Hand-over after the visit to the toy brand

The customer sells building toys through its own web shop. It wants a small car, driven from a phone app, on which children of six and up build with ordinary toy bricks. Plan for 20,000 a year.

Nobody demonstrates it in a shop, so it must work straight from the parcel, which will be dropped from about 0.8 m. When something breaks, they want to post a spare part instead of taking the car back. A parent must be able to change any wheel without tools.

It has to fit these:
- Toy bricks of 8.0 mm pitch and 3.2 mm height step, which leave 4.8 mm for a stud. They go on top and underneath.
- The brick system's own wheels, made for a cross-shaped axle 4.8 mm across with arms 1.8 mm wide.
- One 9 V block battery, IEC 6LR61, up to 48.5 x 26.5 x 17.5 mm. The family buys it.

Targets:
- At least 50 studs to build on.
- It carries 0.2 kg of bricks, and a tall tower must not topple it when it starts or stops.
- A child's hand presses bricks on with up to 50 N.
- At least 0.6 m/s with that load on a fresh battery.
- Three hours of play per battery, at 1.6 W on average.
- It turns right round inside a 250 mm circle.
- It passes a 6 mm carpet edge. Use is indoors and dry.
- At most 115 mm long, 135 mm wide and 60 mm high, and 200 g with battery.

It is sold under EN 71-1 and EN 62115. The customer reads that as follows: the battery is reached only with a tool, nothing small comes loose when the car is opened, and a wheel held by a child must not overheat anything, even if the software has failed.

# The design

**Turning round on a table**

The 250 mm circle decides the running gear, so I start there. Steered front wheels are the obvious choice. With a 57 mm wheelbase and 25 degrees of lock, the rear axle's middle runs on a radius of 57 / tan 25° = 122 mm, and the outer front wheel sweeps a circle of about 375 mm. To get inside 250 mm I would need about 50 degrees of lock, plus an actuator for the steering. I drive the two rear wheels separately instead. If they run in opposite senses, the car turns about the middle of its rear axle, and the front tyre's outer corner, 75 mm ahead and 56 mm out, sweeps 187 mm.

The front end could then ride on one castor, which turns without scrubbing. But a tower of bricks has to stay up. With the weight about midway between the axles, a castor leaves 19 mm from the centre of gravity to the nearest tipping line; two front wheels leave 28 mm. I keep two plain free wheels and let them slide sideways.

That sets a condition on the tyres. With 0.2 kg of bricks in the middle, about 49% of the weight is in front. The rear tyres push at 49.7 mm from the centre line and the front ones resist at 57 mm, so front friction must stay below (0.51 / 0.49) x (49.7 / 57) = 0.9 of the rear's. I take soft TPE, 60 Shore A, at the rear and hard TPU, 95 Shore A, in front.

**Motors against load**

Car and bricks weigh 0.358 kg, or 3.5 N. If the front tyres slide at a friction of 0.5, which I assume, turning takes 0.5 x 1.72 N x 57 mm = 49 N mm. Across 99.4 mm of track that is 0.49 N a wheel, or 0.012 N m at a radius of 24.7 mm. Reaching full speed in 0.8 s means 0.9 m/s² and 0.004 N m a wheel. An N20 gearmotor at 50:1 gives 0.015 N m rated and 0.06 at its peak, and runs free at 300 rpm on 9 V.

The 0.8 s ramp is there for the tower. If its bricks centre 100 mm above the floor, the whole has its centre about 67 mm up and 28 mm ahead of the rear axle, and tips at 9.81 x 28 / 67 = 4.1 m/s². On the deck's first or last row the tower moves that centre by 28 x 0.2 / 0.358 = 16 mm. The nose-down lean adds 3 mm forward, so the front row tips first, at 9.81 x (57 - 28 - 16 - 3) / 67 = 1.5 m/s². A ramp of 0.4 s would take 1.9 and tip it. At 0.8 s it is 0.74 / 0.8 = 0.9 m/s², under two thirds of what the tower stands, and the car takes 0.3 m to stop.

**Seven plates high**

The battery is the largest thing inside. On a floor whose top is at 3.2 mm, its top comes to 20.7. The deck must land on a multiple of 3.2: six plates put its underside at 18.0, which fails, and seven put it at 21.2, which leaves 0.5 mm.

The main body is 10 by 8 pitches, 76.8 mm long inside. Laid lengthwise on the centre line, the battery needs 48.5 + 12 for the motors + 26 for the board, or 86.5 mm. Beside the board it would sit off centre, with 45 of the car's 158 g, and load one rear wheel more than the other. So it lies crosswise in the middle, with the board in front. That leaves 24 mm for the motors. Lengthwise, a 24 mm motor would have no room for a right-angle stage, so the two lie end to end across the body and drive their wheels directly.

The deck carries 8 x 6 studs, the front ledge four and the rear ledge six: 58 in all. Studs are 4.9 mm, so a brick grips them by 0.1. The underside has 65 tubes for bricks below.

**Shell, base and screws**

A battery door in the floor would take out at least 21 of those tubes and cut the floor between the axles. I part the body at 3.2 mm instead, and the whole top shell lifts off. Its axle notches are open downward, so wheels and motors stay where they are, and tabs on the base close the notches again. Two M2 x 8 screws hold it, at x = ±40 under the ledges. A 10 mm screw would end 0.8 mm under the ledge's surface. Each thread is driven once through a 1.7 mm hole in the floor, and its neck is 1.4 mm. The hole alone wouldn't keep the screw: a parent who pulls on it while turning it could thread it out again. So a split acetal washer, 3.2 mm across, springs over the thread and closes on the neck. On the way it opens to 3.8 mm, and the thread ends level with the boss's top, so the boss has a 4 mm mouth in which the washer can pass the thread and close. From there a cone leads it into a bore of 3.4, too narrow for it to open again and let the thread out. Over that mouth a plain 3 mm insert would have no support, and tightening could pull it out of its post, so the insert has a 5 mm flange that rests on the boss.

Shell, base, hub blocks, board housing and rims are ABS, and all are injection moulded. At 20,000 a year that suits fits that work on 0.1 mm of grip held to ±0.04. The shell needs no slides; the base needs two, under the hooks that keep the motors in while the shell is off. Two beams under the deck and a frame in the base carry the press of a hand.

**Wheels a parent can change**

Every wheel has a cross hole that grips two opposite arms of its axle by 0.1 mm on a short land. The rear axle is acetal, with a D socket 9.7 mm deep that pushes on the motor shaft. The shaft's round part runs in a greased 3.2 mm bore in the side wall, made half by shell and half by base. There is no bearing outside the wheel. The front axle, also acetal, runs dry in a 5.0 mm bore in a hub block. That block presses on two pegs of the base, 4.9 mm across, and can be prised off. So a bent axle is a posted spare.

**Current, wires and a held wheel**

The controller switches off a motor that draws over 0.25 A for 1 s. In case the software fails, each motor has a resettable fuse that holds 0.16 A and trips by 0.37 A. The slide switch hangs under the board and shows through the floor, its knob 0.2 mm inside the rim. A Bluetooth module talks to the phone. The battery's two wires end in a two-pole plug and the motors' four in a four-pole one of another pitch, so they can't be swapped. Slotted posts take any pull, fences keep the wires out of the seam, and no wire crosses a moving joint.

The two screws go into the base first, from below, and get their washers from above. The rest goes downward into the base: the soldered board, its housing, the motors and their plug, a foam pad that presses the battery, then the hub blocks with their axles, the battery on its snap, and the snap's plug. The shell follows and its screws are tightened, then come rear axles and wheels from the sides. The car is packed without that battery, and the family's own goes in by the same two screws.

**Check against the brief**

- Studs: met, 58.
- Bricks, their wheels and the longest battery: met by size, except that one stud place underneath is blocked by the switch's knob, and that a 9.6 mm brick drags under the nose, 7.6 mm up, where I ask the customer whether plates will do; how firmly they grip is to be tested.
- 0.2 kg of bricks: met for the motors if the front tyres slide as assumed, with 0.012 N m of the rated 0.015 and the bricks in the middle. On the deck's front row a turn would need 0.012 x 0.77 / 0.49 = 0.019, but the rear tyres, with about 0.4 N on each, slip first: missed there, until the front wheels can also roll sideways or the customer agrees to load the middle.
- Size: met, 103 x 121 x 50 mm. Mass: met, 158 g with battery.
- Speed: met by calculation. The motor rail has 8.6 V, so 287 rpm and 0.74 m/s; the load could slow it by 19% before it misses. That takes a drag of 2 x 0.19 x 0.06 / 0.0247 = 0.9 N, far above rolling on a floor.
- Circle: 187 mm by geometry; the sliding is to be tested. Bricks heaped over the front wheels will make the car push straight on: a miss, until those wheels can also roll sideways or the customer agrees to load the middle.
- Tower: met for the one above, on every row of the deck, when the car starts or stops in a straight line; a fast turn on the spot is to be tested, but only once the controller limits its speed, which it doesn't yet: at full speed it takes up to (0.74 / 0.0497)² x 0.028 = 6 m/s², and the tower can tip. On a ledge, 44 mm out, the same tower moves the centre by 44 x 0.2 / 0.358 = 25 mm and tips on the front one at about 0.2 m/s²: there the target is missed, unless the customer agrees that tall towers belong on the deck.
- Carpet edge: to be tested. The small front wheels tip the body 4.1 degrees nose down, and its front edge still clears 7.6 mm. But to climb a hard 6 mm step from rest, the front wheels need a push of 1.1 times their 1.7 N, or 1.9 N, and that is about all the rear tyres can grip with 1.8 N on them. So the front wheels must grow: at the rear ones' radius, 1.5 N would do.
- Three hours: missed by calculation, and still to be tested. The battery averages about 7.5 V as it empties, so 1.6 W draws 0.21 A, and 0.55 Ah / 0.21 A is 2.6 h at most, since a block battery gives its full 0.55 Ah only at a much smaller current. Both motors at rated torque all the time would empty it in under two. I ask the customer whether less than 2.6 h will do.
- 50 N: to be tested. I estimate 25 to 38 MPa in the ABS, which yields at 45, for a press near the middle. At the deck's front corner one wheel takes 36 N, and the front axle sees 36 x 15.3 / 10.2 mm³ = 54 MPa, close to acetal's yield of about 65. At a rear corner 34 N bends the motor's shaft where its flat starts: 34 x 16.3 / 2.0 mm³ = 277 MPa, too much for a soft steel, so the gearmotor is ordered with a hardened shaft that yields at 600 MPa or more. On the ledges and the deck's front row the target is missed unless the child holds the car: those studs lie outside the axles. In front the nose dips to the floor. Behind, the body's lower edge is √(17.9² + 11.5²) = 21 mm from the axle, inside the 24.7 mm tyre, so nothing stops the car from tipping over backwards. Without these 16 studs only 42 would remain, so the customer must say whether the child may hold the car there.
- Wheels without tools: to be tested. I estimate 75 N for a rear wheel and 50 N for a front one. The rear axle should hold its shaft with about 110 N, but at the loose end of its limits only 55, and then it comes off with the wheel and is pushed back on.
- Parcel drop: to be tested. The rear wheels overhang, and a hard fall can bend an axle, so the box must hold the car by its body; it isn't in the model yet.
- Spare parts: met as drawn. Wheels, axles, hub blocks, motors and board push, snap or plug in; the motors share a plug and go as a pair, with a new foam pad, since the old one is stuck over their wires, and a board goes with a new housing.
- Battery behind a tool: met, by the two screws. Nothing loose: to be tested, by pulling on each loosened screw while turning it against its washer, and on the hub blocks and board housing, which only press fits hold then.
- Held wheel: to be tested on a fresh battery, and missed on a half-empty one if the software has failed, since the stall current may then stay under the fuse's trip point. Each motor needs a thermal cut-out on its can, wired in series, which opens however small the current; its temperature and the room for it have to be worked out. The model that follows doesn't have the cut-outs yet, and can't be released without them.

I also accept open gearboxes without seals, and that a build on the deck comes off with the shell at each battery change.

design.py (build123d, millimetres) builds the pieces and their assembly, and ends with product, the parts list, where each made piece names the folder of its shop programs. Its other words: bodies: what moves as one, the first standing still; joins: how the copies of a body hold; joints: a tree, each at 0 in the pose drawn; holds_by: the pair that keeps a setting, or hand, or load; stops: copies that meet at the end of a range; rolls: how it runs on the floor; cables: drawn only; order: each copy with the way it comes from, and how far; show: about six seconds of the product at work; along: threaded on before the wire is fixed; carries: the load of its use; yearly: how many are made in a year; spec: the ratings, loads, sizes and flows of such a product; drives: what moves each axis; tools: tool points with their payload; tolerances: datums, sizes and fits that matter, by piece. Part 1 of 2:

FILE: design.py
"""App-controlled, brick-compatible car: two driven rear wheels, two free front wheels, a studded shell."""
from collections import namedtuple
from math import asin, atan2, degrees, hypot, radians, tan

from build123d import *

# Body sizes: x forward, y to the left, z up from the underside, origin in the middle of the stud grid.

# ---- Brick standard: studs, tubes, plate heights and the cross axle
PITCH, PLATE, PLAY = 8, 3.2, 0.1
STUD_D, STUD_H = 4.9, 1.7  # a brick leaves 4.8 for a stud, and so grips it
TUBE_D, TUBE_BORE, RECESS = 6.5, 4.8, 2
CROSS_D, CROSS_ARM, CROSS_LAND = 4.8, 1.8, 5

# ---- Moulding and fits
WALL, THIN, RIB = 1.5, 1.2, 1
DRAFT, SHUT_DRAFT = 0.5, 4  # degrees: walls and ribs; steel that shuts on steel
RUN, LEAD = 0.2, 0.3  # play between moulded pieces, lead-in chamfer
GRIP, SLIP = 0.1, 0.06  # a press fit: tight across the faces that grip, clear between them
CRUSH_W, CLUTCH_W = 0.3, 1  # ribs that are fitted once, lands that grip a stud
LIMIT = 0.04  # plus or minus, on the faces of press fits

# ---- Body
BODY_L, BODY_W, CORNER_R = 10 * PITCH - 2 * PLAY, 8 * PITCH - 2 * PLAY, 1.5
DECK_STUDS = (8, 6)
LEDGES = {1: 4, -1: 6}  # studs on the front and on the rear ledge
SEAM_Z, LEDGE_Z, DECK_Z = PLATE, 4 * PLATE, 7 * PLATE
END_X = BODY_L / 2 + PITCH
SKIN_ROWS = [(SEAM_Z, 0, CORNER_R), (13.4, 0.1, CORNER_R), (18.3, 2.4, 0.6), (DECK_Z, PITCH, 0.3)]  # height, inset, corner radius
ROOM_ROWS = [(SEAM_Z, WALL, 0.5), (13.2, WALL + 0.1, 0.5), (17.6, 3.6, 0.5), (DECK_Z - THIN, 8.6, 0.5)]
BAY_ROOF = [(17.6, 3.6), (18.1, 3.8), (DECK_Z - THIN, 8.05)]  # height, inset: the bevels are relieved over the battery's foot and its snap
STEP_X, STEP_Z, STEP_W = DECK_STUDS[0] * PITCH / 2, 19.9, {1: 24, -1: 32}  # the steps in the front and rear bevel
STUD_CORE_D, STUD_CORE_H = 2.4, 1.6
DECK_RIB_X, DECK_RIB_Z = (-22, 7.8), 17.2
PRY_W, PRY_H, PRY_DEEP = 8, 1.5, 0.8
LIP_H, FENCE_X, FENCE_Z = 1.5, (-23.5, 18.7), 13.2  # end lips and side fences
FENCE_Y = BODY_W / 2 - WALL - RUN - THIN  # their inner faces
NOTCH_W = 7.6  # a tab of the base fills each axle's notch in the shell
BARE_TUBES = [(x * PITCH, y * PITCH) for x in (2, 3, 4) for y in (1, 2)]  # left out round the switch

# ---- Case screws: captive M2 x 8, in heat-set inserts M2 x 3
SCREW_X, SCREW_D, SCREW_PITCH, SCREW_L, SCREW_HEAD_D, SCREW_HEAD_H = 5 * PITCH, 2, 0.4, 8, 4, 1.6
NECK_D, KEEPER_D = 1.4, 1.7  # the shank behind the thread, and the floor's hole that keeps it
WASHER_D, WASHER_T, WASHER_SLIT = 3.2, 0.4, 0.3  # on the neck, so that the thread can't leave through the floor again
MOUTH_D, MOUTH_DEEP = 4, 0.5  # the top of the boss's bore, where the washer has room to pass the thread and close
INSERT_D, INSERT_L, FLANGE_D, FLANGE_T = 3, 3, 5, 0.5  # the flange rests on the base's boss
BOSS_Z = RECESS + SCREW_L - INSERT_L
POST_D, POST_FLAT, POST_Z, PILOT_Z = 6, 2.5, BOSS_Z + FLANGE_T, 11.2

# ---- Axles
REAR_X, REAR_Z, FRONT_X, FRONT_Z = -30, 11.5, 27, 9
REAR_HOLE_D, FRONT_HOLE_D = 3.2, 5.6  # in the side walls: a greased bearing for the motor's shaft, room for the front axle
SLEEVE_D, SLEEVE_Y, REAR_END_Y = 6.2, 33.7, 60
FLAT_GRIP, FLAT_LAND = 0.08, 3.5  # its D socket: how tight its lands are over the flat, and how long
COLLAR_D, COLLAR_T, COLLAR_Y, AXLE_CORE_D = 6.4, 1.7, 20.5, 2.4
FRONT_END_Y = 52.3

# ---- Wheels: heights are measured outward from the rim's inner edge
REAR_RIM_Y, REAR_RIM_R, REAR_RIM_W = 39, 20.1, 21.5
REAR_FACE, REAR_RING_R, REAR_RING_BACK = 15.8, 17.9, 7
REAR_HUB_R, REAR_HUB_BACK, REAR_BOSS_R, REAR_BOSS_BACK = 5, 8.5, 3.7, 5.5
DISH_R, DISH_DEEP = (1, 4.2), 1.5  # the hub's face is dished round the axle
REAR_SPOKE_ANGLE, REAR_SPOKE_DEEP, TROUGH_FROM = 27, 8.3, 7.7
REAR_WELL = (19.2, 8.3, 14.5)  # radius, from, to: the tyre's bead sits here
REAR_TYRE_R, REAR_TYRE_W, REAR_RIBS = 24.7, 21, 38
FRONT_RIM_Y, FRONT_RIM_R, FRONT_RIM_W = 35, 15.5, 21
FRONT_FACE, FRONT_RING_R, FRONT_RING_TOP, FRONT_RING_BACK = 15.8, 12.4, 14.5, 7
FRONT_HUB_R, FRONT_HUB_TOP, FRONT_HUB_BACK = 4, 17.8, 7.5
FRONT_SPOKE_W, FRONT_SPOKE_DEEP = (2.3, 4.7), 6.5
SOCKET_R, SOCKET_D, SOCKET_DEEP = 11.6, 2.4, 4.5
FRONT_WELL, FRONT_BEAD_R = (14.4, 8.2, 13.8), 15  # the hard front tyre has a low bead
FRONT_TYRE_R, FRONT_TYRE_W, FRONT_RIBS = 18.1, 20.6, 28
SPOKES, TREAD_W, TREAD_H, TYRE_FROM = 5, 1.5, 0.8, 0.2
TYRE_STRETCH = 0.02  # the bore is moulded this share smaller than the rim
REAR_CROSS_TURN, FRONT_CROSS_TURN = 0, 54  # the cross hole against the first spoke

# ---- N20 gearmotor and its cradle
MOTOR_W, MOTOR_H, CAN_L, GEARBOX_L = 12, 10, 15, 9
SHAFT_D, SHAFT_FLAT, SHAFT_L, FLAT_FROM = 3, 2.5, 15, 5  # round where it runs in the wall
GEAR_PLATES = [(-GEARBOX_L, 0.8), (-4.6, 0.6), (-0.8, 0.8)]  # height, thickness
TERMINAL_X, TERMINAL_L, MOUNT_PITCH, MOUNT_D = 4.3, 1.6, 9, 1.6
MOTOR_Y = 28.4  # the gearbox's face, just inside the shell's shoulder
CAN_REST_Y, CRADLE_Z, SEAT_X, HOLD_DOWN_Y = 9, 12.5, 2.5, (16, 24.1)
HOOK_X, HOOK_Y, HOOK_Z = REAR_X + MOTOR_W / 2 + PLAY, 23.7, REAR_Z + MOTOR_H / 2 + RUN  # its inner face, its middle, its catch
HOOK_W, HOOK_BARB, HOOK_HEAD = 4.4, 0.7, 1.5

# ---- Hub block, a brick of 1 x 2
BLOCK_L, BLOCK_W, BLOCK_H = 2 * PITCH - 2 * PLAY, PITCH - 2 * PLAY, 3 * PLATE
BLOCK_Y, BLOCK_BORE_D, HOLLOW_STUD_D = 26.3, 5, 3

# ---- Battery, IEC 6LR61, of middling length: the bay takes 46.5 to 48.5 over the poles. Its snap and its pad
CELL_W, CELL_H, CELL_L, CELL_POLE_H, CELL_POLES = 26.5, 17.5, 45.4, 2.1, 12.7
POLE_D, POLE_RING_D = 5.7, 8.4
CELL_X, CELL_TOP_Y, BAY_PLAY, BAY_Z = -6.75, 22.2, 0.25, 9
BAY_REAR_Y, BAY_LEFT_Y = -24.5, 18.5  # where the ribs beside it end
CELL_Z = SEAM_Z + CELL_H / 2
SNAP_L, SNAP_W, SNAP_T = 26, 13, 3
SNAP_BACK_Y = CELL_TOP_Y + CELL_POLE_H + SNAP_T
FOAM_L, FOAM_H, FOAM_T, FOAM_R = 24, 8, 8, 1  # squeezed 40% by the longest cell, 15% by the shortest
SPRUNG = 0.04  # how far the snap's and the plugs' springy parts give

# ---- Wires of 28 AWG and their ways
WIRE_D, WIRE_BEND, CHANNEL_W, CHANNEL_Z = 0.9, 3, 1.2, 7
BEHIND_X, WALL_Y = -21.8, CHANNEL_W / 2 - FENCE_Y  # the motors' wires run behind the battery, and along the right fence
PINCH_SLOT, PINCH_CHEEK = 0.7, 1.2  # slotted posts take any pull on the wires
LANE_PINCH_Y, WALL_PINCH_X, ANCHOR_X, ANCHOR_Y, ANCHOR_Z = -13.5, 8, 13, 22.3, 6

# ---- Control board and its housing
BOARD_X, BOARD_L, BOARD_W, BOARD_T, BOARD_Z = 22.5, 26, 37, 1.6, 7
BOARD_TOP = BOARD_Z + BOARD_T
BOARD_POSTS, PIN_D, PIN_H, BOARD_HOLE_D = [(12.8, -15), (32.5, 8.8)], 2.4, 4.4, 2.8
PAD_D, SLOT_PAD_D = 4.6, 5  # the housing's bosses round the pins
FRAME_X, SPINE_Y, THRUST_L = (16.3, 36.7), 3.3, 6  # the frame under the board: cross ribs, spines, the pads behind the front axles
HOUSING_L, HOUSING_W, HOUSING_Z, HOUSING_TOP = BOARD_L + 3, BOARD_W + 3, BOARD_Z + LEAD, 13.8
# Neither plug goes into the other's socket: JST PH for the battery, and one JST ZH for both motors
Jack = namedtuple("Jack", "x y poles pitch length width height mated pin_off tail hole")
BATTERY_JACK = Jack(x=13.5, y=15.2, poles=2, pitch=2, length=5.9, width=4.5, height=6, mated=8, pin_off=0.55, tail=3.4, hole=0.75)
MOTOR_JACK = Jack(x=14.25, y=-6.5, poles=4, pitch=1.5, length=7.5, width=3.5, height=4.5, mated=5.6, pin_off=0.45, tail=2.7, hole=0.73)
JACKS = (BATTERY_JACK, MOTOR_JACK)

# ---- What the controller keeps to
RAMP_SECONDS = 0.8  # from rest to full speed, or back: a tall load of bricks stays upright
STALL_AMPS, STALL_SECONDS = 0.25, 1  # a motor that draws more, for longer, is switched off

# ---- Switch and lamp in the floor
SWITCH_X, SWITCH_Y, SWITCH_L, SWITCH_W, SWITCH_H = 27.2, 14.4, 8.6, 4.3, 4.8
KNOB, SWITCH_TRAVEL, SWITCH_PINS, SWITCH_LEGS = 2, 2, 2, 8.2
SWITCH_OPENING = (9.2, 4.7)
LED_X, LED_D, LED_PINS, LED_WINDOW = 19.5, 3, 2.54, (3.4, 5)

# ---- Stance: the small front wheels tip the body nose down
WHEELBASE, AXLE_DROP = FRONT_X - REAR_X, REAR_Z - FRONT_Z
LEAN = degrees(asin((REAR_TYRE_R - FRONT_TYRE_R) / hypot(WHEELBASE, AXLE_DROP)) - atan2(AXLE_DROP, WHEELBASE))
STANCE = Pos(REAR_X, 0, REAR_TYRE_R) * Rot(0, LEAN, 0) * Pos(-REAR_X, 0, -REAR_Z)
RIGHT, LEFT = SIDES = (-1, 1)
NAMES = {RIGHT: "right", LEFT: "left"}
REAR_TURN, FRONT_TURN = {RIGHT: 61, LEFT: 44}, {RIGHT: 104, LEFT: 24}
REAR_TREAD_TURN, FRONT_TREAD_TURN = {RIGHT: 1, LEFT: 0}, {RIGHT: 3.5, LEFT: 0}

UP = (Align.CENTER, Align.CENTER, Align.MIN)
DOWN = (Align.CENTER, Align.CENTER, Align.MAX)


def level(z):
    return Plane.XY.offset(z)


def slope(angle):
    return tan(radians(angle))


def ledge_width(end):
    return LEDGES[end] * PITCH - 2 * PLAY


def grip_ribs(d, width, count, start=0):
    """Ribs along a bore, which grip a pin of diameter d"""
    with BuildSketch() as ribs:
        with PolarLocations(d / 2, count, start):
            Rectangle(RIB, width)
        Circle((d - GRIP) / 2, mode=Mode.SUBTRACT)
    return ribs.sketch


def jack_pins(jack):
    """(x, y) of a socket's pins, from pin 1 at the rear."""
    return [(jack.x + (k - (jack.poles - 1) / 2) * jack.pitch, jack.y + jack.pin_off) for k in range(jack.poles)]


def stud_places():
    """(x, y, z) of every stud's foot on the deck and the ledges."""
    deck = [(p.position.X, p.position.Y, DECK_Z) for p in GridLocations(PITCH, PITCH, *DECK_STUDS).local_locations]
    ledges = [(end * (SCREW_X + PITCH / 2), (k - (n - 1) / 2) * PITCH, LEDGE_Z) for end, n in LEDGES.items() for k in range(n)]
    return deck + ledges


def tube_places():
    main = [(x * PITCH, y * PITCH) for x in range(-4, 5) for y in range(-3, 4) if (x * PITCH, y * PITCH) not in BARE_TUBES]
    return main + [(end * SCREW_X, y * PITCH) for end, n in LEDGES.items() for y in range(1 - n // 2, n // 2)]


def plan(inset, radius):
    """The body's outline with both ledges."""
    with BuildSketch() as outline:
        RectangleRounded(BODY_L - 2 * inset, BODY_W - 2 * inset, radius)
        for end in LEDGES:
            with Locations((end * (END_X - inset - PITCH), 0)):
                Rectangle(2 * PITCH, ledge_width(end) - 2 * inset)
    return outline.sketch


def hull(rows, inset, ledge_z):
    """The bevelled body through rows, with its ledges: the shell's skin, or the room inside it."""
    with BuildPart() as body:
        for z, row_inset, radius in rows:
            with BuildSketch(level(z)):
                RectangleRounded(BODY_L - 2 * row_inset, BODY_W - 2 * row_inset, radius)
        loft(ruled=True)
        with BuildSketch(level(SEAM_Z)):
            for end in LEDGES:
                with Locations((end * (END_X - inset - PITCH), 0)):
                    Rectangle(2 * PITCH, ledge_width(end) - 2 * inset)
        extrude(amount=ledge_z - SEAM_Z, taper=DRAFT)
        # A step in the upper bevel at each end
        with BuildSketch(level(DECK_Z + 1)):
            for end, width in STEP_W.items():
                with Locations((end * (STEP_X + PITCH), 0)):
                    Rectangle(2 * (PITCH + inset), width + 2 * inset)
        extrude(amount=STEP_Z - min(inset, THIN) - DECK_Z - 1, taper=DRAFT, mode=Mode.SUBTRACT)
    return body.part


def notch(x, z, hole_d, play=0.0):
    """Side view of an axle's notch: the shell's opening, or with play the base's tab that fills it."""
    top, foot = NOTCH_W / 2 - play, NOTCH_W / 2 - play + (z - SEAM_Z) * slope(SHUT_DRAFT)
    with BuildSketch(Plane.XZ) as shape:
        Polygon((x - foot, SEAM_Z), (x + foot, SEAM_Z), (x + top, z - play), (x - top, z - play), align=None)
        with Locations((x, z)):
            Circle(hole_d / 2, mode=Mode.SUBTRACT if play else Mode.ADD)
    return shape.sketch


AXLE_NOTCHES = [(REAR_X, REAR_Z, REAR_HOLE_D), (FRONT_X, FRONT_Z, FRONT_HOLE_D)]


def shell_room():
    """The room under the top shell, less the posts and ribs that hang in it"""
    with BuildPart() as room:
        add(hull(ROOM_ROWS, WALL, LEDGE_Z - THIN))
        # Relief for the battery and its snap
        with BuildSketch(Plane.YZ.offset(DECK_RIB_X[0])):
            Polygon(*[(BODY_W / 2 - inset, z) for z, inset in BAY_ROOF], *[(inset - BODY_W / 2, z) for z, inset in BAY_ROOF[::-1]], align=None)
        extrude(amount=DECK_RIB_X[1] - DECK_RIB_X[0])
        # Posts for the inserts, flat toward the middle
        with BuildSketch(level(POST_Z)):
            with GridLocations(2 * SCREW_X, 0, 2, 1):
                Circle(POST_D / 2)
            Rectangle(2 * (SCREW_X - POST_FLAT), POST_D, mode=Mode.SUBTRACT)
        extrude(amount=DECK_Z - POST_Z, taper=-DRAFT, mode=Mode.SUBTRACT)
        with Locations(level(POST_Z)), GridLocations(2 * SCREW_X, 0, 2, 1):
            Cylinder(INSERT_D / 2, PILOT_Z - POST_Z, align=UP)
            Cone(INSERT_D / 2 + LEAD, INSERT_D / 2, LEAD, align=UP)
        # Beams on both sides of the battery carry the deck when bricks are pressed on; one is relieved over the motors' hooks
        with BuildPart(mode=Mode.SUBTRACT):
            with BuildSketch(level(DECK_RIB_Z)):
                with Locations([(x, 0) for x in DECK_RIB_X]):
                    Rectangle(RIB, BODY_W)
            extrude(amount=PITCH, taper=-DRAFT)
            with Locations([(HOOK_X, side * (HOOK_Y + HOOK_W / 2), HOOK_Z + HOOK_HEAD + 2 * RUN) for side in SIDES]):
                Box(PITCH, 2 * HOOK_W + RIB, PITCH, align=DOWN, mode=Mode.SUBTRACT)
        # Ribs that hold the motors down
        with BuildSketch(level(HOOK_Z)):
            with Locations([(REAR_X - 3, side * y) for side in SIDES for y in HOLD_DOWN_Y]):
                Rectangle(MOTOR_W + 3, RIB)
        extrude(amount=PITCH, taper=-DRAFT, mode=Mode.SUBTRACT)
        # Ribs that keep the hub blocks on their pegs
        with BuildSketch(level(SEAM_Z + BLOCK_H + RUN)):
            with Locations([(FRONT_X, side * (BLOCK_Y + 1.5)) for side in SIDES]):
                Rectangle(RIB, BLOCK_W)
        extrude(amount=DECK_Z - LEDGE_Z, taper=-DRAFT, mode=Mode.SUBTRACT)
        # A rib that keeps the board's housing on its pins
        with BuildSketch(level(HOUSING_TOP + RUN + PLAY)):
            with Locations((BOARD_X + 2, 0)):
                Rectangle(BOARD_L / 2, RIB)
        extrude(amount=DECK_Z - HOUSING_TOP, taper=-DRAFT, mode=Mode.SUBTRACT)
        # Each stud is cored from inside
        with Locations([(x, y, z - THIN) for x, y, z in stud_places()]):
            Cylinder(STUD_CORE_D / 2, STUD_CORE_H, align=UP)
    return room.part


def shell_skin():
    with BuildPart() as skin:
        add(hull(SKIN_ROWS, 0, LEDGE_Z))
        with Locations(stud_places()):
            Cylinder(STUD_D / 2, STUD_H, align=UP)
        tops = skin.edges().filter_by(GeomType.CIRCLE).filter_by(lambda e: any(abs(e.center().Z - z - STUD_H) < 1e-3 for z in (LEDGE_Z, DECK_Z)))
        fillet(tops, 0.2)
    return skin.part


def make_top_shell():
    with BuildPart() as shell:
        add(shell_skin())
        add(shell_room(), mode=Mode.SUBTRACT)
        # The axles' notches are open to the seam
        for x, z, hole_d in AXLE_NOTCHES:
            extrude(notch(x, z, hole_d), amount=BODY_W, both=True, mode=Mode.SUBTRACT)
    return shell.part


def can_section(grow=0.0):
    """The motor's can: round, with two flats."""
    with BuildSketch() as section:
        Circle(MOTOR_W / 2 + grow)
        Rectangle(2 * MOTOR_W, MOTOR_H, mode=Mode.INTERSECT)
    return section.sketch


def motor_hooks():
    """A springy hook in front of each gearbox keeps the motor in its cradle while the shell is off"""
    top = HOOK_Z + HOOK_HEAD
    with BuildPart() as hooks:
        with BuildSketch(level(SEAM_Z)):
            with Locations([(HOOK_X, side * HOOK_Y) for side in SIDES]):
                Rectangle(2 * WALL, HOOK_W)
        extrude(amount=top - SEAM_Z, taper=DRAFT)
        with BuildSketch(Plane.XZ):
            Polygon((HOOK_X, SEAM_Z), (HOOK_X + WALL, SEAM_Z), (HOOK_X + WALL, top), (HOOK_X, top),
                    (HOOK_X - HOOK_BARB, HOOK_Z + LEAD), (HOOK_X - HOOK_BARB, HOOK_Z), (HOOK_X, HOOK_Z), align=None)
        extrude(amount=BODY_W, both=True, mode=Mode.INTERSECT)
    return hooks.part


def fences():
    """Both fences, with a lead-in for the shell; three fins on the left one stop the battery's snap"""
    with BuildPart() as walls:
        with BuildSketch(level(SEAM_Z)):
            with Locations([(sum(FENCE_X) / 2, side * (FENCE_Y + THIN / 2)) for side in SIDES]):
                Rectangle(FENCE_X[1] - FENCE_X[0], THIN)
            with Locations((CELL_X, (SNAP_BACK_Y + FENCE_Y) / 2)), GridLocations(SNAP_L / 4, 0, 3, 1):
                Rectangle(THIN, FENCE_Y - SNAP_BACK_Y)
        extrude(amount=FENCE_Z - SEAM_Z, taper=DRAFT)
        for row, lead in ((0, 3 * LEAD), (-1, LEAD + PLAY)):  # the fins' tips, the fences' outer edges
            top_edges = walls.edges().group_by(Axis.Z)[-1].filter_by(Axis.X)
            chamfer(top_edges.group_by(lambda e: round(abs(e.center().Y), 2))[row], lead)
    return walls.part


def slotted_post(top):
    """Pinches the wires that are pressed into it, along x"""
    with BuildPart() as post:
        with BuildSketch(level(SEAM_Z)):
            with GridLocations(0, PINCH_SLOT + PINCH_CHEEK, 1, 2):
                Rectangle(THIN, PINCH_CHEEK)
        extrude(amount=top - SEAM_Z, taper=DRAFT)
        chamfer(post.edges().group_by(Axis.Z)[-1].filter_by(Axis.X).sort_by_distance((0, 0, top))[:2], LEAD)
    return post.part


def make_base():
    shoulder_y, stop_y, cheek_x = MOTOR_Y - GEARBOX_L - PLAY, MOTOR_Y + PLAY, MOTOR_W / 2 + PLAY + THIN / 2
    lip_x, lip_y = END_X - WALL - RUN - RIB / 2, BODY_W / 2 - WALL - RUN - RIB / 2
    bay_x, channel_y = CELL_W / 2 + BAY_PLAY + RIB / 2, CHANNEL_W - FENCE_Y + RIB / 2
    with BuildPart() as base:
        # Floor, with a brick's rim underneath
        with BuildSketch(level(SEAM_Z)):
            add(plan(0, CORNER_R))
        extrude(amount=-SEAM_Z, taper=DRAFT)
        extrude(plan(WALL, 0.3), amount=RECESS, mode=Mode.SUBTRACT)
        # Pry slots under the seam
        with Locations(level(SEAM_Z)), GridLocations(2 * END_X, 0, 2, 1):
            Box(2 * PRY_DEEP, PRY_W, PRY_H, align=DOWN, mode=Mode.SUBTRACT)
        # Openings for the switch and the lamp
        with BuildSketch(level(RECESS)):
            with Locations((SWITCH_X, SWITCH_Y)):
                RectangleRounded(*SWITCH_OPENING, 0.3)
            with Locations((LED_X, SWITCH_Y)):
                RectangleRounded(*LED_WINDOW, 0.3)
        extrude(amount=SEAM_Z - RECESS, mode=Mode.SUBTRACT)
        # Lips and fences locate the shell; the fences also keep the wires out of the seam
        with BuildSketch(level(SEAM_Z)):
            for end in LEDGES:
                with Locations((end * lip_x, 0)):
                    Rectangle(RIB, ledge_width(end) - 2 * WALL - 2)
        extrude(amount=LIP_H, taper=SHUT_DRAFT)
        add(fences())
        # Tabs that close the axles' notches; the rear ones set the shell's half of each bearing over the base's
        for (x, z, hole_d), play in zip(AXLE_NOTCHES, (PLAY, RUN)):
            with BuildPart():
                with BuildSketch(level(SEAM_Z)):
                    with GridLocations(0, BODY_W - WALL, 1, 2):
                        with Locations((x, 0)):
                            Rectangle(2 * NOTCH_W, WALL)
                extrude(amount=z - SEAM_Z, taper=DRAFT)
                extrude(notch(x, z, hole_d, play), amount=BODY_W, both=True, mode=Mode.INTERSECT)
        # Motor cradles; the outer bulkhead bears on the gearbox when a wheel is pushed on
        with BuildPart():
            with BuildSketch(level(SEAM_Z)):
                with Locations([(REAR_X, side * y) for side in SIDES for y in (CAN_REST_Y, shoulder_y - THIN / 2)]):
                    Rectangle(2 * cheek_x + THIN, THIN)
            extrude(amount=REAR_Z - 1 - SEAM_Z, taper=DRAFT)
            with BuildSketch(Plane.XZ):
                with Locations((REAR_X, REAR_Z)):
                    add(can_section(PLAY))
            extrude(amount=MOTOR_Y, both=True, mode=Mode.SUBTRACT)
        # The rear cheek runs right across, and carries the overhung wheels' moment; the front cheeks brace the outer bulkheads, and end before the hooks
        with BuildSketch(level(SEAM_Z)):
            with Locations((REAR_X - cheek_x, 0)):
                Rectangle(THIN, 2 * MOTOR_Y)
            with Locations([(REAR_X + cheek_x, side * (CAN_REST_Y + shoulder_y + THIN) / 2) for side in SIDES]):
                Rectangle(THIN, shoulder_y + THIN - CAN_REST_Y)
        extrude(amount=CRADLE_Z - SEAM_Z, taper=DRAFT)
        add(motor_hooks())
        with BuildSketch(level(SEAM_Z)):
            with Locations([(REAR_X + way * SEAT_X, side * (MOTOR_Y - GEARBOX_L / 2)) for side in SIDES for way in SIDES]):
                Rectangle(RIB, GEARBOX_L + RIB)
        extrude(amount=REAR_Z - MOTOR_H / 2 - SEAM_Z, taper=DRAFT)
        # Stops before the gearbox take the pull when an axle is levered off
        stop_l = BODY_W / 2 - RIB - stop_y
        with BuildSketch(level(SEAM_Z)):
            with Locations([(REAR_X + way * SEAT_X, side * (stop_y + stop_l / 2)) for side in SIDES for way in SIDES]):
                Rectangle(RIB, stop_l)
        extrude(amount=REAR_Z - SHAFT_D / 2 - SEAM_Z, taper=DRAFT)
        # Battery bay; its rear rib also walls off the motors' wires
        with BuildSketch(level(SEAM_Z)):
            for x, start in ((CELL_X - bay_x, BAY_REAR_Y), (CELL_X + bay_x, channel_y)):
                with Locations((x, (start + BAY_LEFT_Y) / 2)):
                    Rectangle(RIB, BAY_LEFT_Y - start)
        extrude(amount=BAY_Z - SEAM_Z, taper=DRAFT)
        # A channel leads them past the battery's foot, with the foam pad for its lid
        with BuildSketch(level(SEAM_Z)):
            with Locations((BEHIND_X + WIRE_BEND, channel_y)):
                Rectangle(WALL_PINCH_X + RIB - BEHIND_X - WIRE_BEND, RIB, align=(Align.MIN, Align.CENTER))
        extrude(amount=CHANNEL_Z - SEAM_Z, taper=DRAFT)
        # Slotted posts: two for the motors' wires, one for the snap's leads
        with Locations(Pos(BEHIND_X, LANE_PINCH_Y) * Rot(0, 0, 90), Pos(WALL_PINCH_X, WALL_Y)):
            add(slotted_post(CHANNEL_Z + RIB))
        with Locations((ANCHOR_X, ANCHOR_Y)):
            add(slotted_post(ANCHOR_Z))
        # A frame carries the board, and leads the wheels' load to the screws
        rail_y = (BOARD_W - RIB) / 2
        with BuildSketch(level(SEAM_Z)):
            for y in (rail_y, SPINE_Y):
                with Locations(((CELL_X + bay_x + FRAME_X[1]) / 2, 0)), GridLocations(0, 2 * y, 1, 2):
                    Rectangle(FRAME_X[1] - CELL_X - bay_x, RIB)
            # Pads stop the front axles inward when a wheel is pushed on
            with Locations([(FRONT_X, side * (rail_y + COLLAR_Y - RUN) / 2) for side in SIDES]):
                Rectangle(THRUST_L, COLLAR_Y - RUN - rail_y)
            for (x, y), rib_x in zip(BOARD_POSTS, FRAME_X):
                with Locations((x, y)):
                    Circle(PIN_D / 2 + RUN)
                with Locations(((x + rib_x - PAD_D / 2) / 2, y)):
                    Rectangle(rib_x - x + PAD_D / 2, RIB)
        extrude(amount=BOARD_Z - SEAM_Z, taper=DRAFT)
        with BuildSketch(level(SEAM_Z)):
            for x, y in zip(FRAME_X, (rail_y, lip_y)):
                with Locations((x, 0)):
                    Rectangle(RIB, 2 * y)
        extrude(amount=BOARD_Z - SEAM_Z, taper=DRAFT)
        with Locations((*jack_pins(MOTOR_JACK)[-1], BOARD_TOP - MOTOR_JACK.tail - LEAD - RUN)):
            Box(2 * WALL, 2 * THIN, BOARD_Z, align=UP, mode=Mode.SUBTRACT)
        # Bosses carry the flanges of the shell's inserts. A screw's thread is driven once through the floor's narrow hole; then the washer on its neck keeps it, in a bore too narrow for the washer to open
        with BuildSketch(level(SEAM_Z)):
            with GridLocations(2 * SCREW_X, 0, 2, 1):
                Circle(POST_D / 2)
            with GridLocations(SCREW_X + lip_x, 0, 2, 1):
                Rectangle(lip_x - SCREW_X, THIN)
        extrude(amount=BOSS_Z - SEAM_Z, taper=DRAFT)
        with GridLocations(2 * SCREW_X, 0, 2, 1):
            Cylinder(KEEPER_D / 2, SEAM_Z, align=UP, mode=Mode.SUBTRACT)
            with Locations((0, 0, SEAM_Z)):
                Cylinder(WASHER_D / 2 + PLAY, BOSS_Z - SEAM_Z, align=UP, mode=Mode.SUBTRACT)
            # A wider mouth, and a cone that leads the washer down into the bore
            with Locations((0, 0, BOSS_Z)):
                Cylinder(MOUTH_D / 2, MOUTH_DEEP, align=DOWN, mode=Mode.SUBTRACT)
            with Locations((0, 0, BOSS_Z - MOUTH_DEEP)):
                Cone(WASHER_D / 2 + PLAY, MOUTH_D / 2, LEAD, align=DOWN, mode=Mode.SUBTRACT)
        # Pins for the board and its housing
        with Locations([(x, y, BOARD_Z) for x, y in BOARD_POSTS]):
            Cylinder(PIN_D / 2, PIN_H, align=UP)
        chamfer(base.edges(Select.LAST).filter_by(GeomType.CIRCLE).group_by(Axis.Z)[-1], LEAD)
        # Pegs for the hub blocks: hollow studs
        with Locations((FRONT_X, 0, SEAM_Z)), GridLocations(PITCH, 2 * BLOCK_Y, 2, 2):
            Cylinder(STUD_D / 2, STUD_H, align=UP)
        chamfer(base.edges(Select.LAST).filter_by(GeomType.CIRCLE).group_by(Axis.Z)[-1], LEAD)
        with Locations((FRONT_X, 0, SEAM_Z)), GridLocations(PITCH, 2 * BLOCK_Y, 2, 2):
            Cylinder(STUD_CORE_D / 2, STUD_H, align=UP, mode=Mode.SUBTRACT)
        # Tubes, which grip the studs of a plate from below
        with BuildSketch():
            with Locations(tube_places()):
                Circle(TUBE_D / 2)
                Circle(TUBE_BORE / 2, mode=Mode.SUBTRACT)
        extrude(amount=RECESS)
    return base.part


def make_hub_block():
    """A brick with a cross bore, in which a front axle runs"""
    bore_z = FRONT_Z - SEAM_Z
    with BuildPart() as block:
        with BuildSketch():
            RectangleRounded(BLOCK_L, BLOCK_W, 0.8)
        extrude(amount=BLOCK_H, taper=DRAFT)
        with GridLocations(PITCH, 0, 2, 1):
            with Locations((0, 0, BLOCK_H)):
                Cylinder(STUD_D / 2, STUD_H, align=UP)
                Cylinder(HOLLOW_STUD_D / 2, STUD_H, align=UP, mode=Mode.SUBTRACT)
        # Sockets for the base's pegs, each with four lands
        with BuildSketch():
            with GridLocations(PITCH, 0, 2, 1):
                Circle((STUD_D + SLIP) / 2)
                add(grip_ribs(STUD_D, CLUTCH_W, 4, 45), mode=Mode.SUBTRACT)
        extrude(amount=RECESS, mode=Mode.SUBTRACT)
        with GridLocations(PITCH, 0, 2, 1):
            Cone(STUD_D / 2 + RUN, STUD_D / 2 - RUN, 2 * RUN, align=UP, mode=Mode.SUBTRACT)
        # The sockets go on upward beside the bore
        with BuildSketch(level(RECESS)):
            with GridLocations(PITCH, 0, 2, 1):
                Circle(STUD_D / 2 - PLAY)
            Rectangle(BLOCK_BORE_D + 2 * THIN, BLOCK_W, mode=Mode.SUBTRACT)
        extrude(amount=BLOCK_H - WALL - RECESS, taper=DRAFT, mode=Mode.SUBTRACT)
        with Locations((0, 0, bore_z)):
            Cylinder(BLOCK_BORE_D / 2, BLOCK_W, rotation=(90, 0, 0), mode=Mode.SUBTRACT)
        for side in SIDES:
            with Locations(Plane((0, side * BLOCK_W / 2, bore_z), z_dir=(0, -side, 0))):
                Cone(BLOCK_BORE_D / 2 + LEAD + PLAY, BLOCK_BORE_D / 2, LEAD + PLAY, align=UP, mode=Mode.SUBTRACT)
    return block.part


def cross(arm, across):
    """Section of the brick system's cross axle, or of its hole."""
    with BuildSketch() as section:
        Rectangle(2 * across, arm)
        Rectangle(arm, 2 * across)
        fillet(section.vertices().sort_by_distance((0, 0, 0))[:4], 0.2)
        Circle(across / 2, mode=Mode.INTERSECT)
    return section.sketch


def cross_end(start, length):
    """An axle's cross end, with its lead-in."""
    r = CROSS_D / 2
    with BuildPart() as end:
        with BuildSketch(level(start)):
            add(cross(CROSS_ARM, CROSS_D))
        extrude(amount=length)
        with BuildSketch(Plane.XZ):
            Polygon((r - LEAD, start + length), (r + RUN, start + length - LEAD - RUN), (r + RUN, start + length), align=None)
        revolve(axis=Axis.Z, mode=Mode.SUBTRACT)
    return end.part


def d_section(d):
    """The N20 motor's D shaft, or its section grown or shrunk evenly to the diameter d."""
    with BuildSketch() as section:
        Circle(d / 2)
        with Locations((0, d / 2 + SHAFT_FLAT - SHAFT_D)):
            Rectangle(d, d, align=(Align.CENTER, Align.MIN), mode=Mode.SUBTRACT)
    return section.sketch


SLEEVE_L = REAR_RIM_Y + REAR_BOSS_BACK - SLEEVE_Y
SOCKET_L = MOTOR_Y + SHAFT_L - SLEEVE_Y
JOURNAL_END = FRONT_RIM_Y + FRONT_HUB_BACK - COLLAR_Y


def make_rear_axle():
    with BuildPart() as axle:
        Cylinder(SLEEVE_D / 2, SLEEVE_L, align=UP)
        add(cross_end(SLEEVE_L, REAR_END_Y - SLEEVE_Y - SLEEVE_L))
        # D socket, which guides the shaft and stops on its end
        extrude(d_section(SHAFT_D + SLIP), amount=SOCKET_L, mode=Mode.SUBTRACT)
        Cone(SHAFT_D / 2 + LEAD + PLAY, SHAFT_D / 2 - 0.6, LEAD + 0.6, align=UP, mode=Mode.SUBTRACT)
        # Two short lands at its floor grip the flat and the back, so that a hand can push the axle home
        with BuildSketch(level(SOCKET_L)):
            Rectangle(CLUTCH_W, SHAFT_D + RIB)
            add(d_section(SHAFT_D - FLAT_GRIP), mode=Mode.SUBTRACT)
        extrude(amount=-FLAT_LAND)
    return axle.part


def make_front_axle():
    journal_r = (BLOCK_BORE_D - RUN) / 2
    with BuildPart() as axle:
        Cylinder(COLLAR_D / 2, COLLAR_T, align=UP)
        chamfer(axle.edges().filter_by(GeomType.CIRCLE).sort_by(Axis.Z)[0], LEAD)
        Cylinder(journal_r, JOURNAL_END, align=UP)
        add(cross_end(JOURNAL_END, FRONT_END_Y - COLLAR_Y - JOURNAL_END))
        # Cored from the collar
        with BuildSketch():
            Circle(AXLE_CORE_D / 2)
        extrude(amount=JOURNAL_END - 2, taper=DRAFT, mode=Mode.SUBTRACT)
    return axle.part


def barrel(radius, width, well, ring_r, step_top, ring_top, ring_back):
    """Half section of a rim: a thin barrel, drawn in to a ring under the tyre's bead."""
    well_r, well_from, well_to = well
    bore, lean = radius - 1.1, slope(2 * DRAFT)
    with BuildSketch(Plane.XZ) as section:
        Polygon((radius, 0), (radius, well_from - LEAD), (well_r, well_from), (well_r, well_to), (radius, well_to + LEAD), (radius, width),
                (bore, width), (bore - (width - step_top) * 2 * lean, step_top), (ring_r, ring_top), (ring_r + (ring_top - ring_back) * lean, ring_back),
                (bore - ring_back * lean, ring_back), (bore, 0), align=None)
        fillet(section.vertices().group_by(Axis.Y)[-1], 0.35)
    return section.sketch


def spoke_section(r, width, top, deep, corner):
    """A spoke across its length at radius r: flat in front, drafted, round at the back."""
    back = width / 2 - deep * slope(2 * DRAFT)
    with BuildSketch(Plane.YZ.offset(r)) as section:
        Polygon((-back, top - deep), (back, top - deep), (width / 2, top), (-width / 2, top), align=None)
        fillet(section.vertices().group_by(Axis.Y)[0], corner * back)
    return section.sketch


def rear_spoke_width(r):
    return 2 * r * slope(REAR_SPOKE_ANGLE / 2) + RIB


def rear_troughs():
    """The hollows that part each rear spoke into a pair of ribs."""
    with BuildPart() as trough:
        loft([spoke_section(r, rear_spoke_width(r) - 2 * RIB, REAR_FACE, REAR_SPOKE_DEEP - THIN, 0.75) for r in (TROUGH_FROM, REAR_RING_R + 1)], ruled=True)
        with BuildSketch(level(REAR_FACE)):
            Circle(REAR_RING_R)
            Circle(TROUGH_FROM + PLAY, mode=Mode.SUBTRACT)
        extrude(amount=-REAR_SPOKE_DEEP, taper=2 * DRAFT, mode=Mode.INTERSECT)
    with BuildPart() as troughs:
        with PolarLocations(0, SPOKES):
            add(trough.part)
    return troughs.part


def rear_dish():
    with BuildPart() as dish:
        with Locations((0, 0, REAR_FACE)):
            Cone(*DISH_R, DISH_DEEP, align=DOWN)
    return dish.part


def cross_hole(back, top, turn):
    """A wheel's cross hole. A land at the front grips two opposite arms over their whole width, so that the hub springs and isn't crushed; the rest guides"""
    with BuildPart() as hole:
        with BuildSketch(level(top - CROSS_LAND)):
            add(cross(CROSS_ARM + SLIP, CROSS_D + SLIP), rotation=turn)
        extrude(amount=back - top + CROSS_LAND, taper=-DRAFT)
        with BuildSketch(level(top - CROSS_LAND)):
            add(cross(CROSS_ARM + SLIP, CROSS_D + SLIP), rotation=turn)
            add(grip_ribs(CROSS_D, CROSS_ARM + SLIP, 2, turn), mode=Mode.SUBTRACT)
        extrude(amount=CROSS_LAND)
        with Locations((0, 0, back)):
            Cone(1.7, 1.1, 0.6, align=UP)
    return hole.part


def make_rear_rim():
    with BuildPart() as spoke:
        loft([spoke_section(r, rear_spoke_width(r), REAR_FACE, REAR_SPOKE_DEEP, 0.8) for r in (REAR_HUB_R - 2, REAR_RING_R + 1)], ruled=True)
        Cylinder(REAR_RING_R + 0.6, REAR_RIM_W, align=UP, mode=Mode.INTERSECT)
    with BuildPart() as rim:
        revolve(barrel(REAR_RIM_R, REAR_RIM_W, REAR_WELL, REAR_RING_R, REAR_FACE, REAR_FACE, REAR_RING_BACK), axis=Axis.Z)
        with BuildSketch(level(REAR_FACE)):
            Circle(REAR_HUB_R)
        extrude(amount=REAR_HUB_BACK - REAR_FACE, taper=2 * DRAFT)
        with BuildSketch(level(REAR_HUB_BACK)):
            Circle(REAR_BOSS_R)
        extrude(amount=REAR_BOSS_BACK - REAR_HUB_BACK, taper=2 * DRAFT)
        with PolarLocations(0, SPOKES):
            add(spoke.part)
        add(rear_troughs(), mode=Mode.SUBTRACT)
        add(rear_dish(), mode=Mode.SUBTRACT)
        add(cross_hole(REAR_BOSS_BACK, REAR_FACE, REAR_CROSS_TURN), mode=Mode.SUBTRACT)
    return rim.part


def make_front_rim():
    ends = (FRONT_HUB_R - 1, FRONT_RIM_R - 1)
    with BuildPart() as spoke:
        loft([spoke_section(r, w, FRONT_RING_TOP, FRONT_SPOKE_DEEP, 0.8) for r, w in zip(ends, FRONT_SPOKE_W)], ruled=True)
        extrude(spoke.faces().sort_by(Axis.Z)[-1], amount=FRONT_FACE - FRONT_RING_TOP)
        Cylinder(FRONT_WELL[0] - PLAY, FRONT_RIM_W, align=UP, mode=Mode.INTERSECT)
    with BuildPart() as rim:
        revolve(barrel(FRONT_RIM_R, FRONT_RIM_W, FRONT_WELL, FRONT_RING_R, FRONT_FACE - 0.4, FRONT_RING_TOP, FRONT_RING_BACK), axis=Axis.Z)
        with BuildSketch(level(FRONT_RING_TOP)) as hub:
            Circle(FRONT_HUB_R)
        extrude(amount=FRONT_HUB_BACK - FRONT_RING_TOP, taper=2 * DRAFT)
        extrude(hub.sketch, amount=FRONT_HUB_TOP - FRONT_RING_TOP, taper=2 * DRAFT)
        with PolarLocations(0, SPOKES):
            add(spoke.part)
        # A round socket in each spoke
        with BuildSketch(level(FRONT_FACE)):
            with PolarLocations(SOCKET_R, SPOKES):
                Circle(SOCKET_D / 2)
        extrude(amount=-SOCKET_DEEP, taper=2 * DRAFT, mode=Mode.SUBTRACT)
        add(cross_hole(FRONT_HUB_BACK, FRONT_HUB_TOP, FRONT_CROSS_TURN), mode=Mode.SUBTRACT)
    return rim.part


def tyre(radius, width, ribs, rim_r, bead_r, well_from, well_to):
    """A ribbed band, with a bead inside that sits in the rim's well."""
    bore, bead, root = rim_r * (1 - TYRE_STRETCH), bead_r * (1 - TYRE_STRETCH), radius - TREAD_H
    with BuildPart() as band:
        with BuildSketch(level(TYRE_FROM)):
            Circle(root)
            with PolarLocations(root, ribs):
                Trapezoid(TREAD_W + 0.5, 2 * TREAD_H, 80, rotation=-90)
        extrude(amount=width)
        with BuildSketch(Plane.XZ):
            Polygon((0, 0), (bore, 0), (bore, well_from - LEAD), (bead, well_from + LEAD), (bead, well_to - LEAD), (bore, well_to + LEAD), (bore, width + 1), (0, width + 1), align=None)
        revolve(axis=Axis.Z, mode=Mode.SUBTRACT)
    return band.part


def make_rear_tyre():
    return tyre(REAR_TYRE_R, REAR_TYRE_W, REAR_RIBS, REAR_RIM_R, *REAR_WELL)


def make_front_tyre():
    return tyre(FRONT_TYRE_R, FRONT_TYRE_W, FRONT_RIBS, FRONT_RIM_R, FRONT_BEAD_R, *FRONT_WELL[1:])


def make_battery_pad():
    """Self-adhesive foam, as cut: it presses any length of cell against the snap's fins, and keeps it from rattling"""
    with BuildPart() as pad:
        with BuildSketch():
            RectangleRounded(FOAM_L, FOAM_H, FOAM_R)
        extrude(amount=FOAM_T)
    return pad.part


def make_board():
    """The bare board, with its underside at z = 0"""
    with BuildPart() as board:
        with BuildSketch():
            with Locations((BOARD_X, 0)):
                Rectangle(BOARD_L, BOARD_W)
            with Locations(BOARD_POSTS):
                Circle(BOARD_HOLE_D / 2, mode=Mode.SUBTRACT)
            for jack in JACKS:
                with Locations(jack_pins(jack)):
                    Circle(jack.hole / 2, mode=Mode.SUBTRACT)
            with Locations((SWITCH_X, SWITCH_Y)):
                with GridLocations(SWITCH_PINS, 0, 3, 1):
                    Circle(0.8 / 2, mode=Mode.SUBTRACT)
                with GridLocations(SWITCH_LEGS, 0, 2, 1):
                    Circle(1.5 / 2, mode=Mode.SUBTRACT)
            with Locations((LED_X, SWITCH_Y)), GridLocations(0, LED_PINS, 1, 2):
                Circle(0.9 / 2, mode=Mode.SUBTRACT)
        extrude(amount=BOARD_T)
    return board.part


def make_board_housing():
    """Keeps fingers off the board, and holds it down on its posts"""
    roof_z = HOUSING_TOP - THIN
    with BuildPart() as housing:
        with BuildSketch(level(HOUSING_Z)):
            with Locations((BOARD_X, 0)):
                RectangleRounded(HOUSING_L, HOUSING_W, WALL)
        extrude(amount=HOUSING_TOP - HOUSING_Z, taper=DRAFT)
        fillet(housing.edges().group_by(Axis.Z)[-1], 1)
        with BuildSketch(level(HOUSING_Z)):
            with Locations((BOARD_X, 0)):
                RectangleRounded(HOUSING_L - 2 * THIN, HOUSING_W - 2 * THIN, 0.4)
        extrude(amount=roof_z - HOUSING_Z, taper=DRAFT, mode=Mode.SUBTRACT)
        fillet(housing.edges().filter_by_position(Axis.Z, roof_z - 0.01, roof_z + 0.01), 0.3)
        with BuildSketch(level(BOARD_TOP)):
            for post, d in zip(BOARD_POSTS, (SLOT_PAD_D, PAD_D)):
                with Locations(post):
                    Circle(d / 2)
        extrude(amount=roof_z - BOARD_TOP, taper=-DRAFT)
        # Ribs grip one pin in a round hole, and the other in a slot that points at it
        (x0, y0), (x1, y1) = BOARD_POSTS
        toward = degrees(atan2(y1 - y0, x1 - x0))
        with BuildSketch(level(BOARD_TOP)):
            with Locations((x0, y0)):
                SlotOverall(PIN_D + SLIP + 2 * RUN, PIN_D + SLIP, rotation=toward)
                add(grip_ribs(PIN_D, CRUSH_W, 2, toward + 90), mode=Mode.SUBTRACT)
            with Locations((x1, y1)):
                Circle((PIN_D + SLIP) / 2)
                add(grip_ribs(PIN_D, CRUSH_W, 3), mode=Mode.SUBTRACT)
        extrude(amount=roof_z - BOARD_TOP, mode=Mode.SUBTRACT)
        with Locations([(x, y, BOARD_TOP) for x, y in BOARD_POSTS]):
            Cone(PIN_D / 2 + LEAD, PIN_D / 2 - PLAY, LEAD + PLAY, align=UP, mode=Mode.SUBTRACT)
        # A window for each socket
        with BuildSketch(level(HOUSING_TOP)):
            for jack in JACKS:
                with Locations((jack.x, jack.y)):
                    RectangleRounded(jack.length + 1, jack.width + 1, 0.5)
        extrude(amount=-THIN, mode=Mode.SUBTRACT)
    return housing.part


# ---- Bought parts. The gearmotor's shaft points along +z from the gearbox's face.
PINION_R, WHEEL_R, LAYSHAFT, PILLAR = 1, 2.6, (3.2, -1.8), (4.6, 3.6)
GEAR_TRAIN = [  # x, y and top of each pin, then radius, height and thickness of its gears
    (0, 0, -5, [(PINION_R, -8.2, 0.9), (WHEEL_R, -6.9, 0.6), (PINION_R, -6.3, 1.3)]),
    (*LAYSHAFT, 0, [(WHEEL_R, -8, 0.6), (PINION_R, -7.4, 1.2)]),
    (-LAYSHAFT[0], -LAYSHAFT[1], 0, [(WHEEL_R, -5.7, 0.6), (PINION_R, -2.6, 1.6)]),
]
OUTPUT_GEAR = (WHEEL_R, -2.3, 1)


def make_motor():
    back = -GEARBOX_L - CAN_L
    with BuildPart() as motor:
        with BuildSketch(level(back)):
            add(can_section())
        extrude(amount=CAN_L)
        chamfer(motor.edges().group_by(Axis.Z)[0], LEAD)
        with Locations((0, 0, back)):
            Cylinder(2.3, 1, align=DOWN)
            with GridLocations(2 * TERMINAL_X, 0, 2, 1):
                Box(0.3, 1.5, TERMINAL_L, align=DOWN)
    return motor.part


def make_gearbox():
    """Three plates on two pillars, with the spur gears between them drawn without teeth"""
    with BuildPart() as gearbox:
        for z, thickness in GEAR_PLATES:
            with Locations((0, 0, z)):
                Box(MOTOR_W, MOTOR_H, thickness, align=UP)
        with Locations(PILLAR, (-PILLAR[0], -PILLAR[1])):
            Cylinder(1.1, GEARBOX_L, align=DOWN)
        Cylinder(2, 0.7, align=UP)
        # The two M1.6 holes in its face stay unused
        with GridLocations(MOUNT_PITCH, 0, 2, 1):
            Cylinder(MOUNT_D / 2, GEAR_PLATES[-1][1], align=DOWN, mode=Mode.SUBTRACT)
        # Four stages: motor, first layshaft, centre idler, second layshaft, output
        for x, y, top, gears in GEAR_TRAIN:
            with Locations((x, y)):
                with Locations((0, 0, -GEARBOX_L)):
                    Cylinder(0.4, GEARBOX_L + top, align=UP)
                for radius, z, thickness in gears:
                    with Locations((0, 0, z)):
                        Cylinder(radius, thickness, align=UP)
        with Locations((0, 0, GEAR_PLATES[1][0])):
            Cylinder(SHAFT_D / 2 + 0.03, GEARBOX_L, align=UP, mode=Mode.SUBTRACT)
    return gearbox.part


def make_motor_shaft():
    gear_r, gear_z, gear_t = OUTPUT_GEAR
    with BuildPart() as shaft:
        with Locations((0, 0, GEAR_PLATES[1][0])):
            Cylinder(SHAFT_D / 2, FLAT_FROM - GEAR_PLATES[1][0], align=UP)
        with Locations((0, 0, gear_z)):
            Cylinder(gear_r, gear_t, align=UP)
        extrude(d_section(SHAFT_D), amount=SHAFT_L)
        chamfer(shaft.edges().group_by(Axis.Z)[-1], 0.2)
    return shaft.part


def make_battery():
    """Its poles stand on z = 0."""
    with BuildPart() as battery:
        with BuildSketch():
            RectangleRounded(CELL_W, CELL_H, 2.5)
        extrude(amount=-CELL_L)
        fillet(battery.edges().group_by(Axis.Z)[0], 0.5)
        with Locations((CELL_POLES / 2, 0)):
            Cylinder(POLE_D / 2, CELL_POLE_H, align=UP)
        with Locations((-CELL_POLES / 2, 0)):
            Cylinder(POLE_RING_D / 2, CELL_POLE_H, align=UP)
            Cylinder(POLE_D / 2, CELL_POLE_H, align=UP, mode=Mode.SUBTRACT)
    return battery.part

def make_battery_snap():
    with BuildPart() as snap:
        with BuildSketch():
            SlotOverall(SNAP_L, SNAP_W)
        extrude(amount=SNAP_T)
        fillet(snap.edges().group_by(Axis.Z)[-1], 0.5)
        with Locations((-CELL_POLES / 2, 0)):
            Cylinder((POLE_D + SPRUNG) / 2, CELL_POLE_H - RUN, align=DOWN)
        with Locations((CELL_POLES / 2, 0)):
            Cylinder(POLE_RING_D / 2, CELL_POLE_H - RUN, align=DOWN)
            Cylinder((POLE_D - SPRUNG) / 2, CELL_POLE_H - RUN, align=DOWN, mode=Mode.SUBTRACT)
    return snap.part


def make_switch():
    """It hangs from the board's underside at z = 0."""
    with BuildPart() as switch:
        Box(SWITCH_L, SWITCH_W, SWITCH_H, align=DOWN)
        chamfer(switch.edges().filter_by(Axis.Z), 0.6)
        with Locations((0, 0, -SWITCH_H)):
            Box(KNOB + SWITCH_TRAVEL, KNOB + PLAY, 0.4, align=UP, mode=Mode.SUBTRACT)
        with Locations((0, 0, 0.4 - SWITCH_H)):
            Box(KNOB + SWITCH_TRAVEL + 3.6, KNOB + 1.1, 1.1, align=UP, mode=Mode.SUBTRACT)
        with GridLocations(SWITCH_PINS, 0, 3, 1):
            Box(0.4, 0.6, BOARD_T + 1, align=UP)
        with GridLocations(SWITCH_LEGS, 0, 2, 1):
            Box(0.4, 1.2, BOARD_T + 1, align=UP)
    return switch.part


def make_switch_slider():
    with BuildPart() as slider:
        with Locations((0, 0, 0.45 - SWITCH_H)):
            Box(KNOB + 3.4, KNOB + 1, 1, align=UP)
            Box(KNOB, KNOB, 2.45, align=DOWN)
        # Its tip is ridged for a fingernail
        with Locations(slider.faces().sort_by(Axis.Z)[0].center()), GridLocations(KNOB / 3, 0, 2, 1):
            Box(RUN, KNOB, RUN, align=UP, mode=Mode.SUBTRACT)
    return slider.part


def make_led():
    with BuildPart() as led:
        Cylinder(LED_D / 2, 5.1, align=DOWN)
        fillet(led.edges().filter_by(GeomType.CIRCLE).sort_by(Axis.Z)[0], 1.4)
        Cylinder(1.9, 1, align=DOWN)
        with GridLocations(0, LED_PINS, 1, 2):
            Box(0.5, 0.5, BOARD_T + 1, align=UP)
    return led.part


JACK_WALL, JACK_FLOOR, JACK_KEY, JACK_PIN = 0.5, 1.5, 1, 0.5


def make_socket(jack=BATTERY_JACK):
    with BuildPart() as socket:
        Box(jack.length, jack.width, jack.height, align=UP)
        with Locations((0, 0, JACK_FLOOR)):
            Box(jack.length - 2 * JACK_WALL, jack.width - 2 * JACK_WALL, jack.height, align=UP, mode=Mode.SUBTRACT)
            with Locations((0, -jack.width / 2, 1)):
                Box(JACK_KEY + RUN, 2, jack.height, align=UP, mode=Mode.SUBTRACT)
        with Locations((0, jack.pin_off, -jack.tail)), GridLocations(jack.pitch, 0, jack.poles, 1):
            Box(JACK_PIN, JACK_PIN, jack.tail + jack.height - 1, align=UP)
    return socket.part


def make_plug(jack=BATTERY_JACK):
    with BuildPart() as plug:
        with Locations((0, 0, JACK_FLOOR)):
            Box(jack.length - 2 * JACK_WALL + SPRUNG, jack.width - 2 * JACK_WALL + SPRUNG, jack.mated - JACK_FLOOR, align=UP)
            with Locations((0, JACK_WALL - jack.width / 2, 1.2)):
                Box(JACK_KEY, 2 * JACK_WALL, jack.mated - JACK_FLOOR - 1.2, align=UP)
            with Locations((0, jack.pin_off)), GridLocations(jack.pitch, 0, jack.poles, 1):
                Box(JACK_PIN, JACK_PIN, jack.height - 2, align=UP, mode=Mode.SUBTRACT)
        with Locations((0, 0, jack.mated)):
            Box(jack.length - PLAY, jack.width, 0.8, align=DOWN)
    return plug.part


def make_motor_socket():
    return make_socket(MOTOR_JACK)


def make_motor_plug():
    return make_plug(MOTOR_JACK)


def make_insert():
    with BuildPart() as insert:
        Cylinder(INSERT_D / 2, INSERT_L, align=DOWN)
        Cylinder(FLANGE_D / 2, FLANGE_T, align=DOWN)
        Cylinder(SCREW_D / 2, INSERT_L, align=DOWN, mode=Mode.SUBTRACT)
    return insert.part


def make_retaining_washer():
    """Split, so that it springs over a case screw's thread and closes on the neck"""
    with BuildPart() as washer:
        Cylinder(WASHER_D / 2, WASHER_T, align=DOWN)
        Cylinder(NECK_D / 2, WASHER_T, align=DOWN, mode=Mode.SUBTRACT)
        Box(WASHER_D, WASHER_SLIT, WASHER_T, align=(Align.MIN, Align.CENTER, Align.MAX), mode=Mode.SUBTRACT)
    return washer.part


def make_screw():
    """A captive screw: the thread is as long as its insert, and the shank behind it is necked."""
    r, neck_end = SCREW_D / 2, INSERT_L - SCREW_L
    with BuildPart() as screw:
        with BuildSketch(Plane.XZ):
            Polygon((0, -SCREW_L), (r - LEAD, -SCREW_L), (r, LEAD - SCREW_L), (r, neck_end), (NECK_D / 2, neck_end + LEAD), (NECK_D / 2, 0),
                    (SCREW_HEAD_D / 2, 0), (SCREW_HEAD_D / 2, 0.8), (1.3, SCREW_HEAD_H), (0, SCREW_HEAD_H), align=None)
        revolve(axis=Axis.Z)
        # The recess takes a cross or a 3.2 mm flat blade
        with Locations((0, 0, SCREW_HEAD_H)):
            Box(3.3, 0.5, 0.7, align=DOWN, mode=Mode.SUBTRACT)
            Box(0.5, 2.2, 1.1, align=DOWN, mode=Mode.SUBTRACT)
            Cone(0.3, 0.9, 1.1, align=DOWN, mode=Mode.SUBTRACT)
    return screw.part


# ---- Places
def on_body(x=0, y=0, z=0):
    return STANCE * Pos(x, y, z)


def outward(side, x, y, z, turn=0):
    """A place on a cross axis, with its z pointing out of that side of the car."""
    return on_body(x, side * y, z) * Rot(-90 * side, 0, 0) * Rot(0, 0, turn)


def rear(side, y, turn=0):
    return outward(side, REAR_X, y, REAR_Z, turn)


def front(side, y, turn=0):
    return outward(side, FRONT_X, y, FRONT_Z, turn)


def point(x, y, z):
    return list(on_body(x, y, z).position)


def way(x, y, z):
    return list(Vector(x, y, z).rotate(Axis.Y, LEAN))
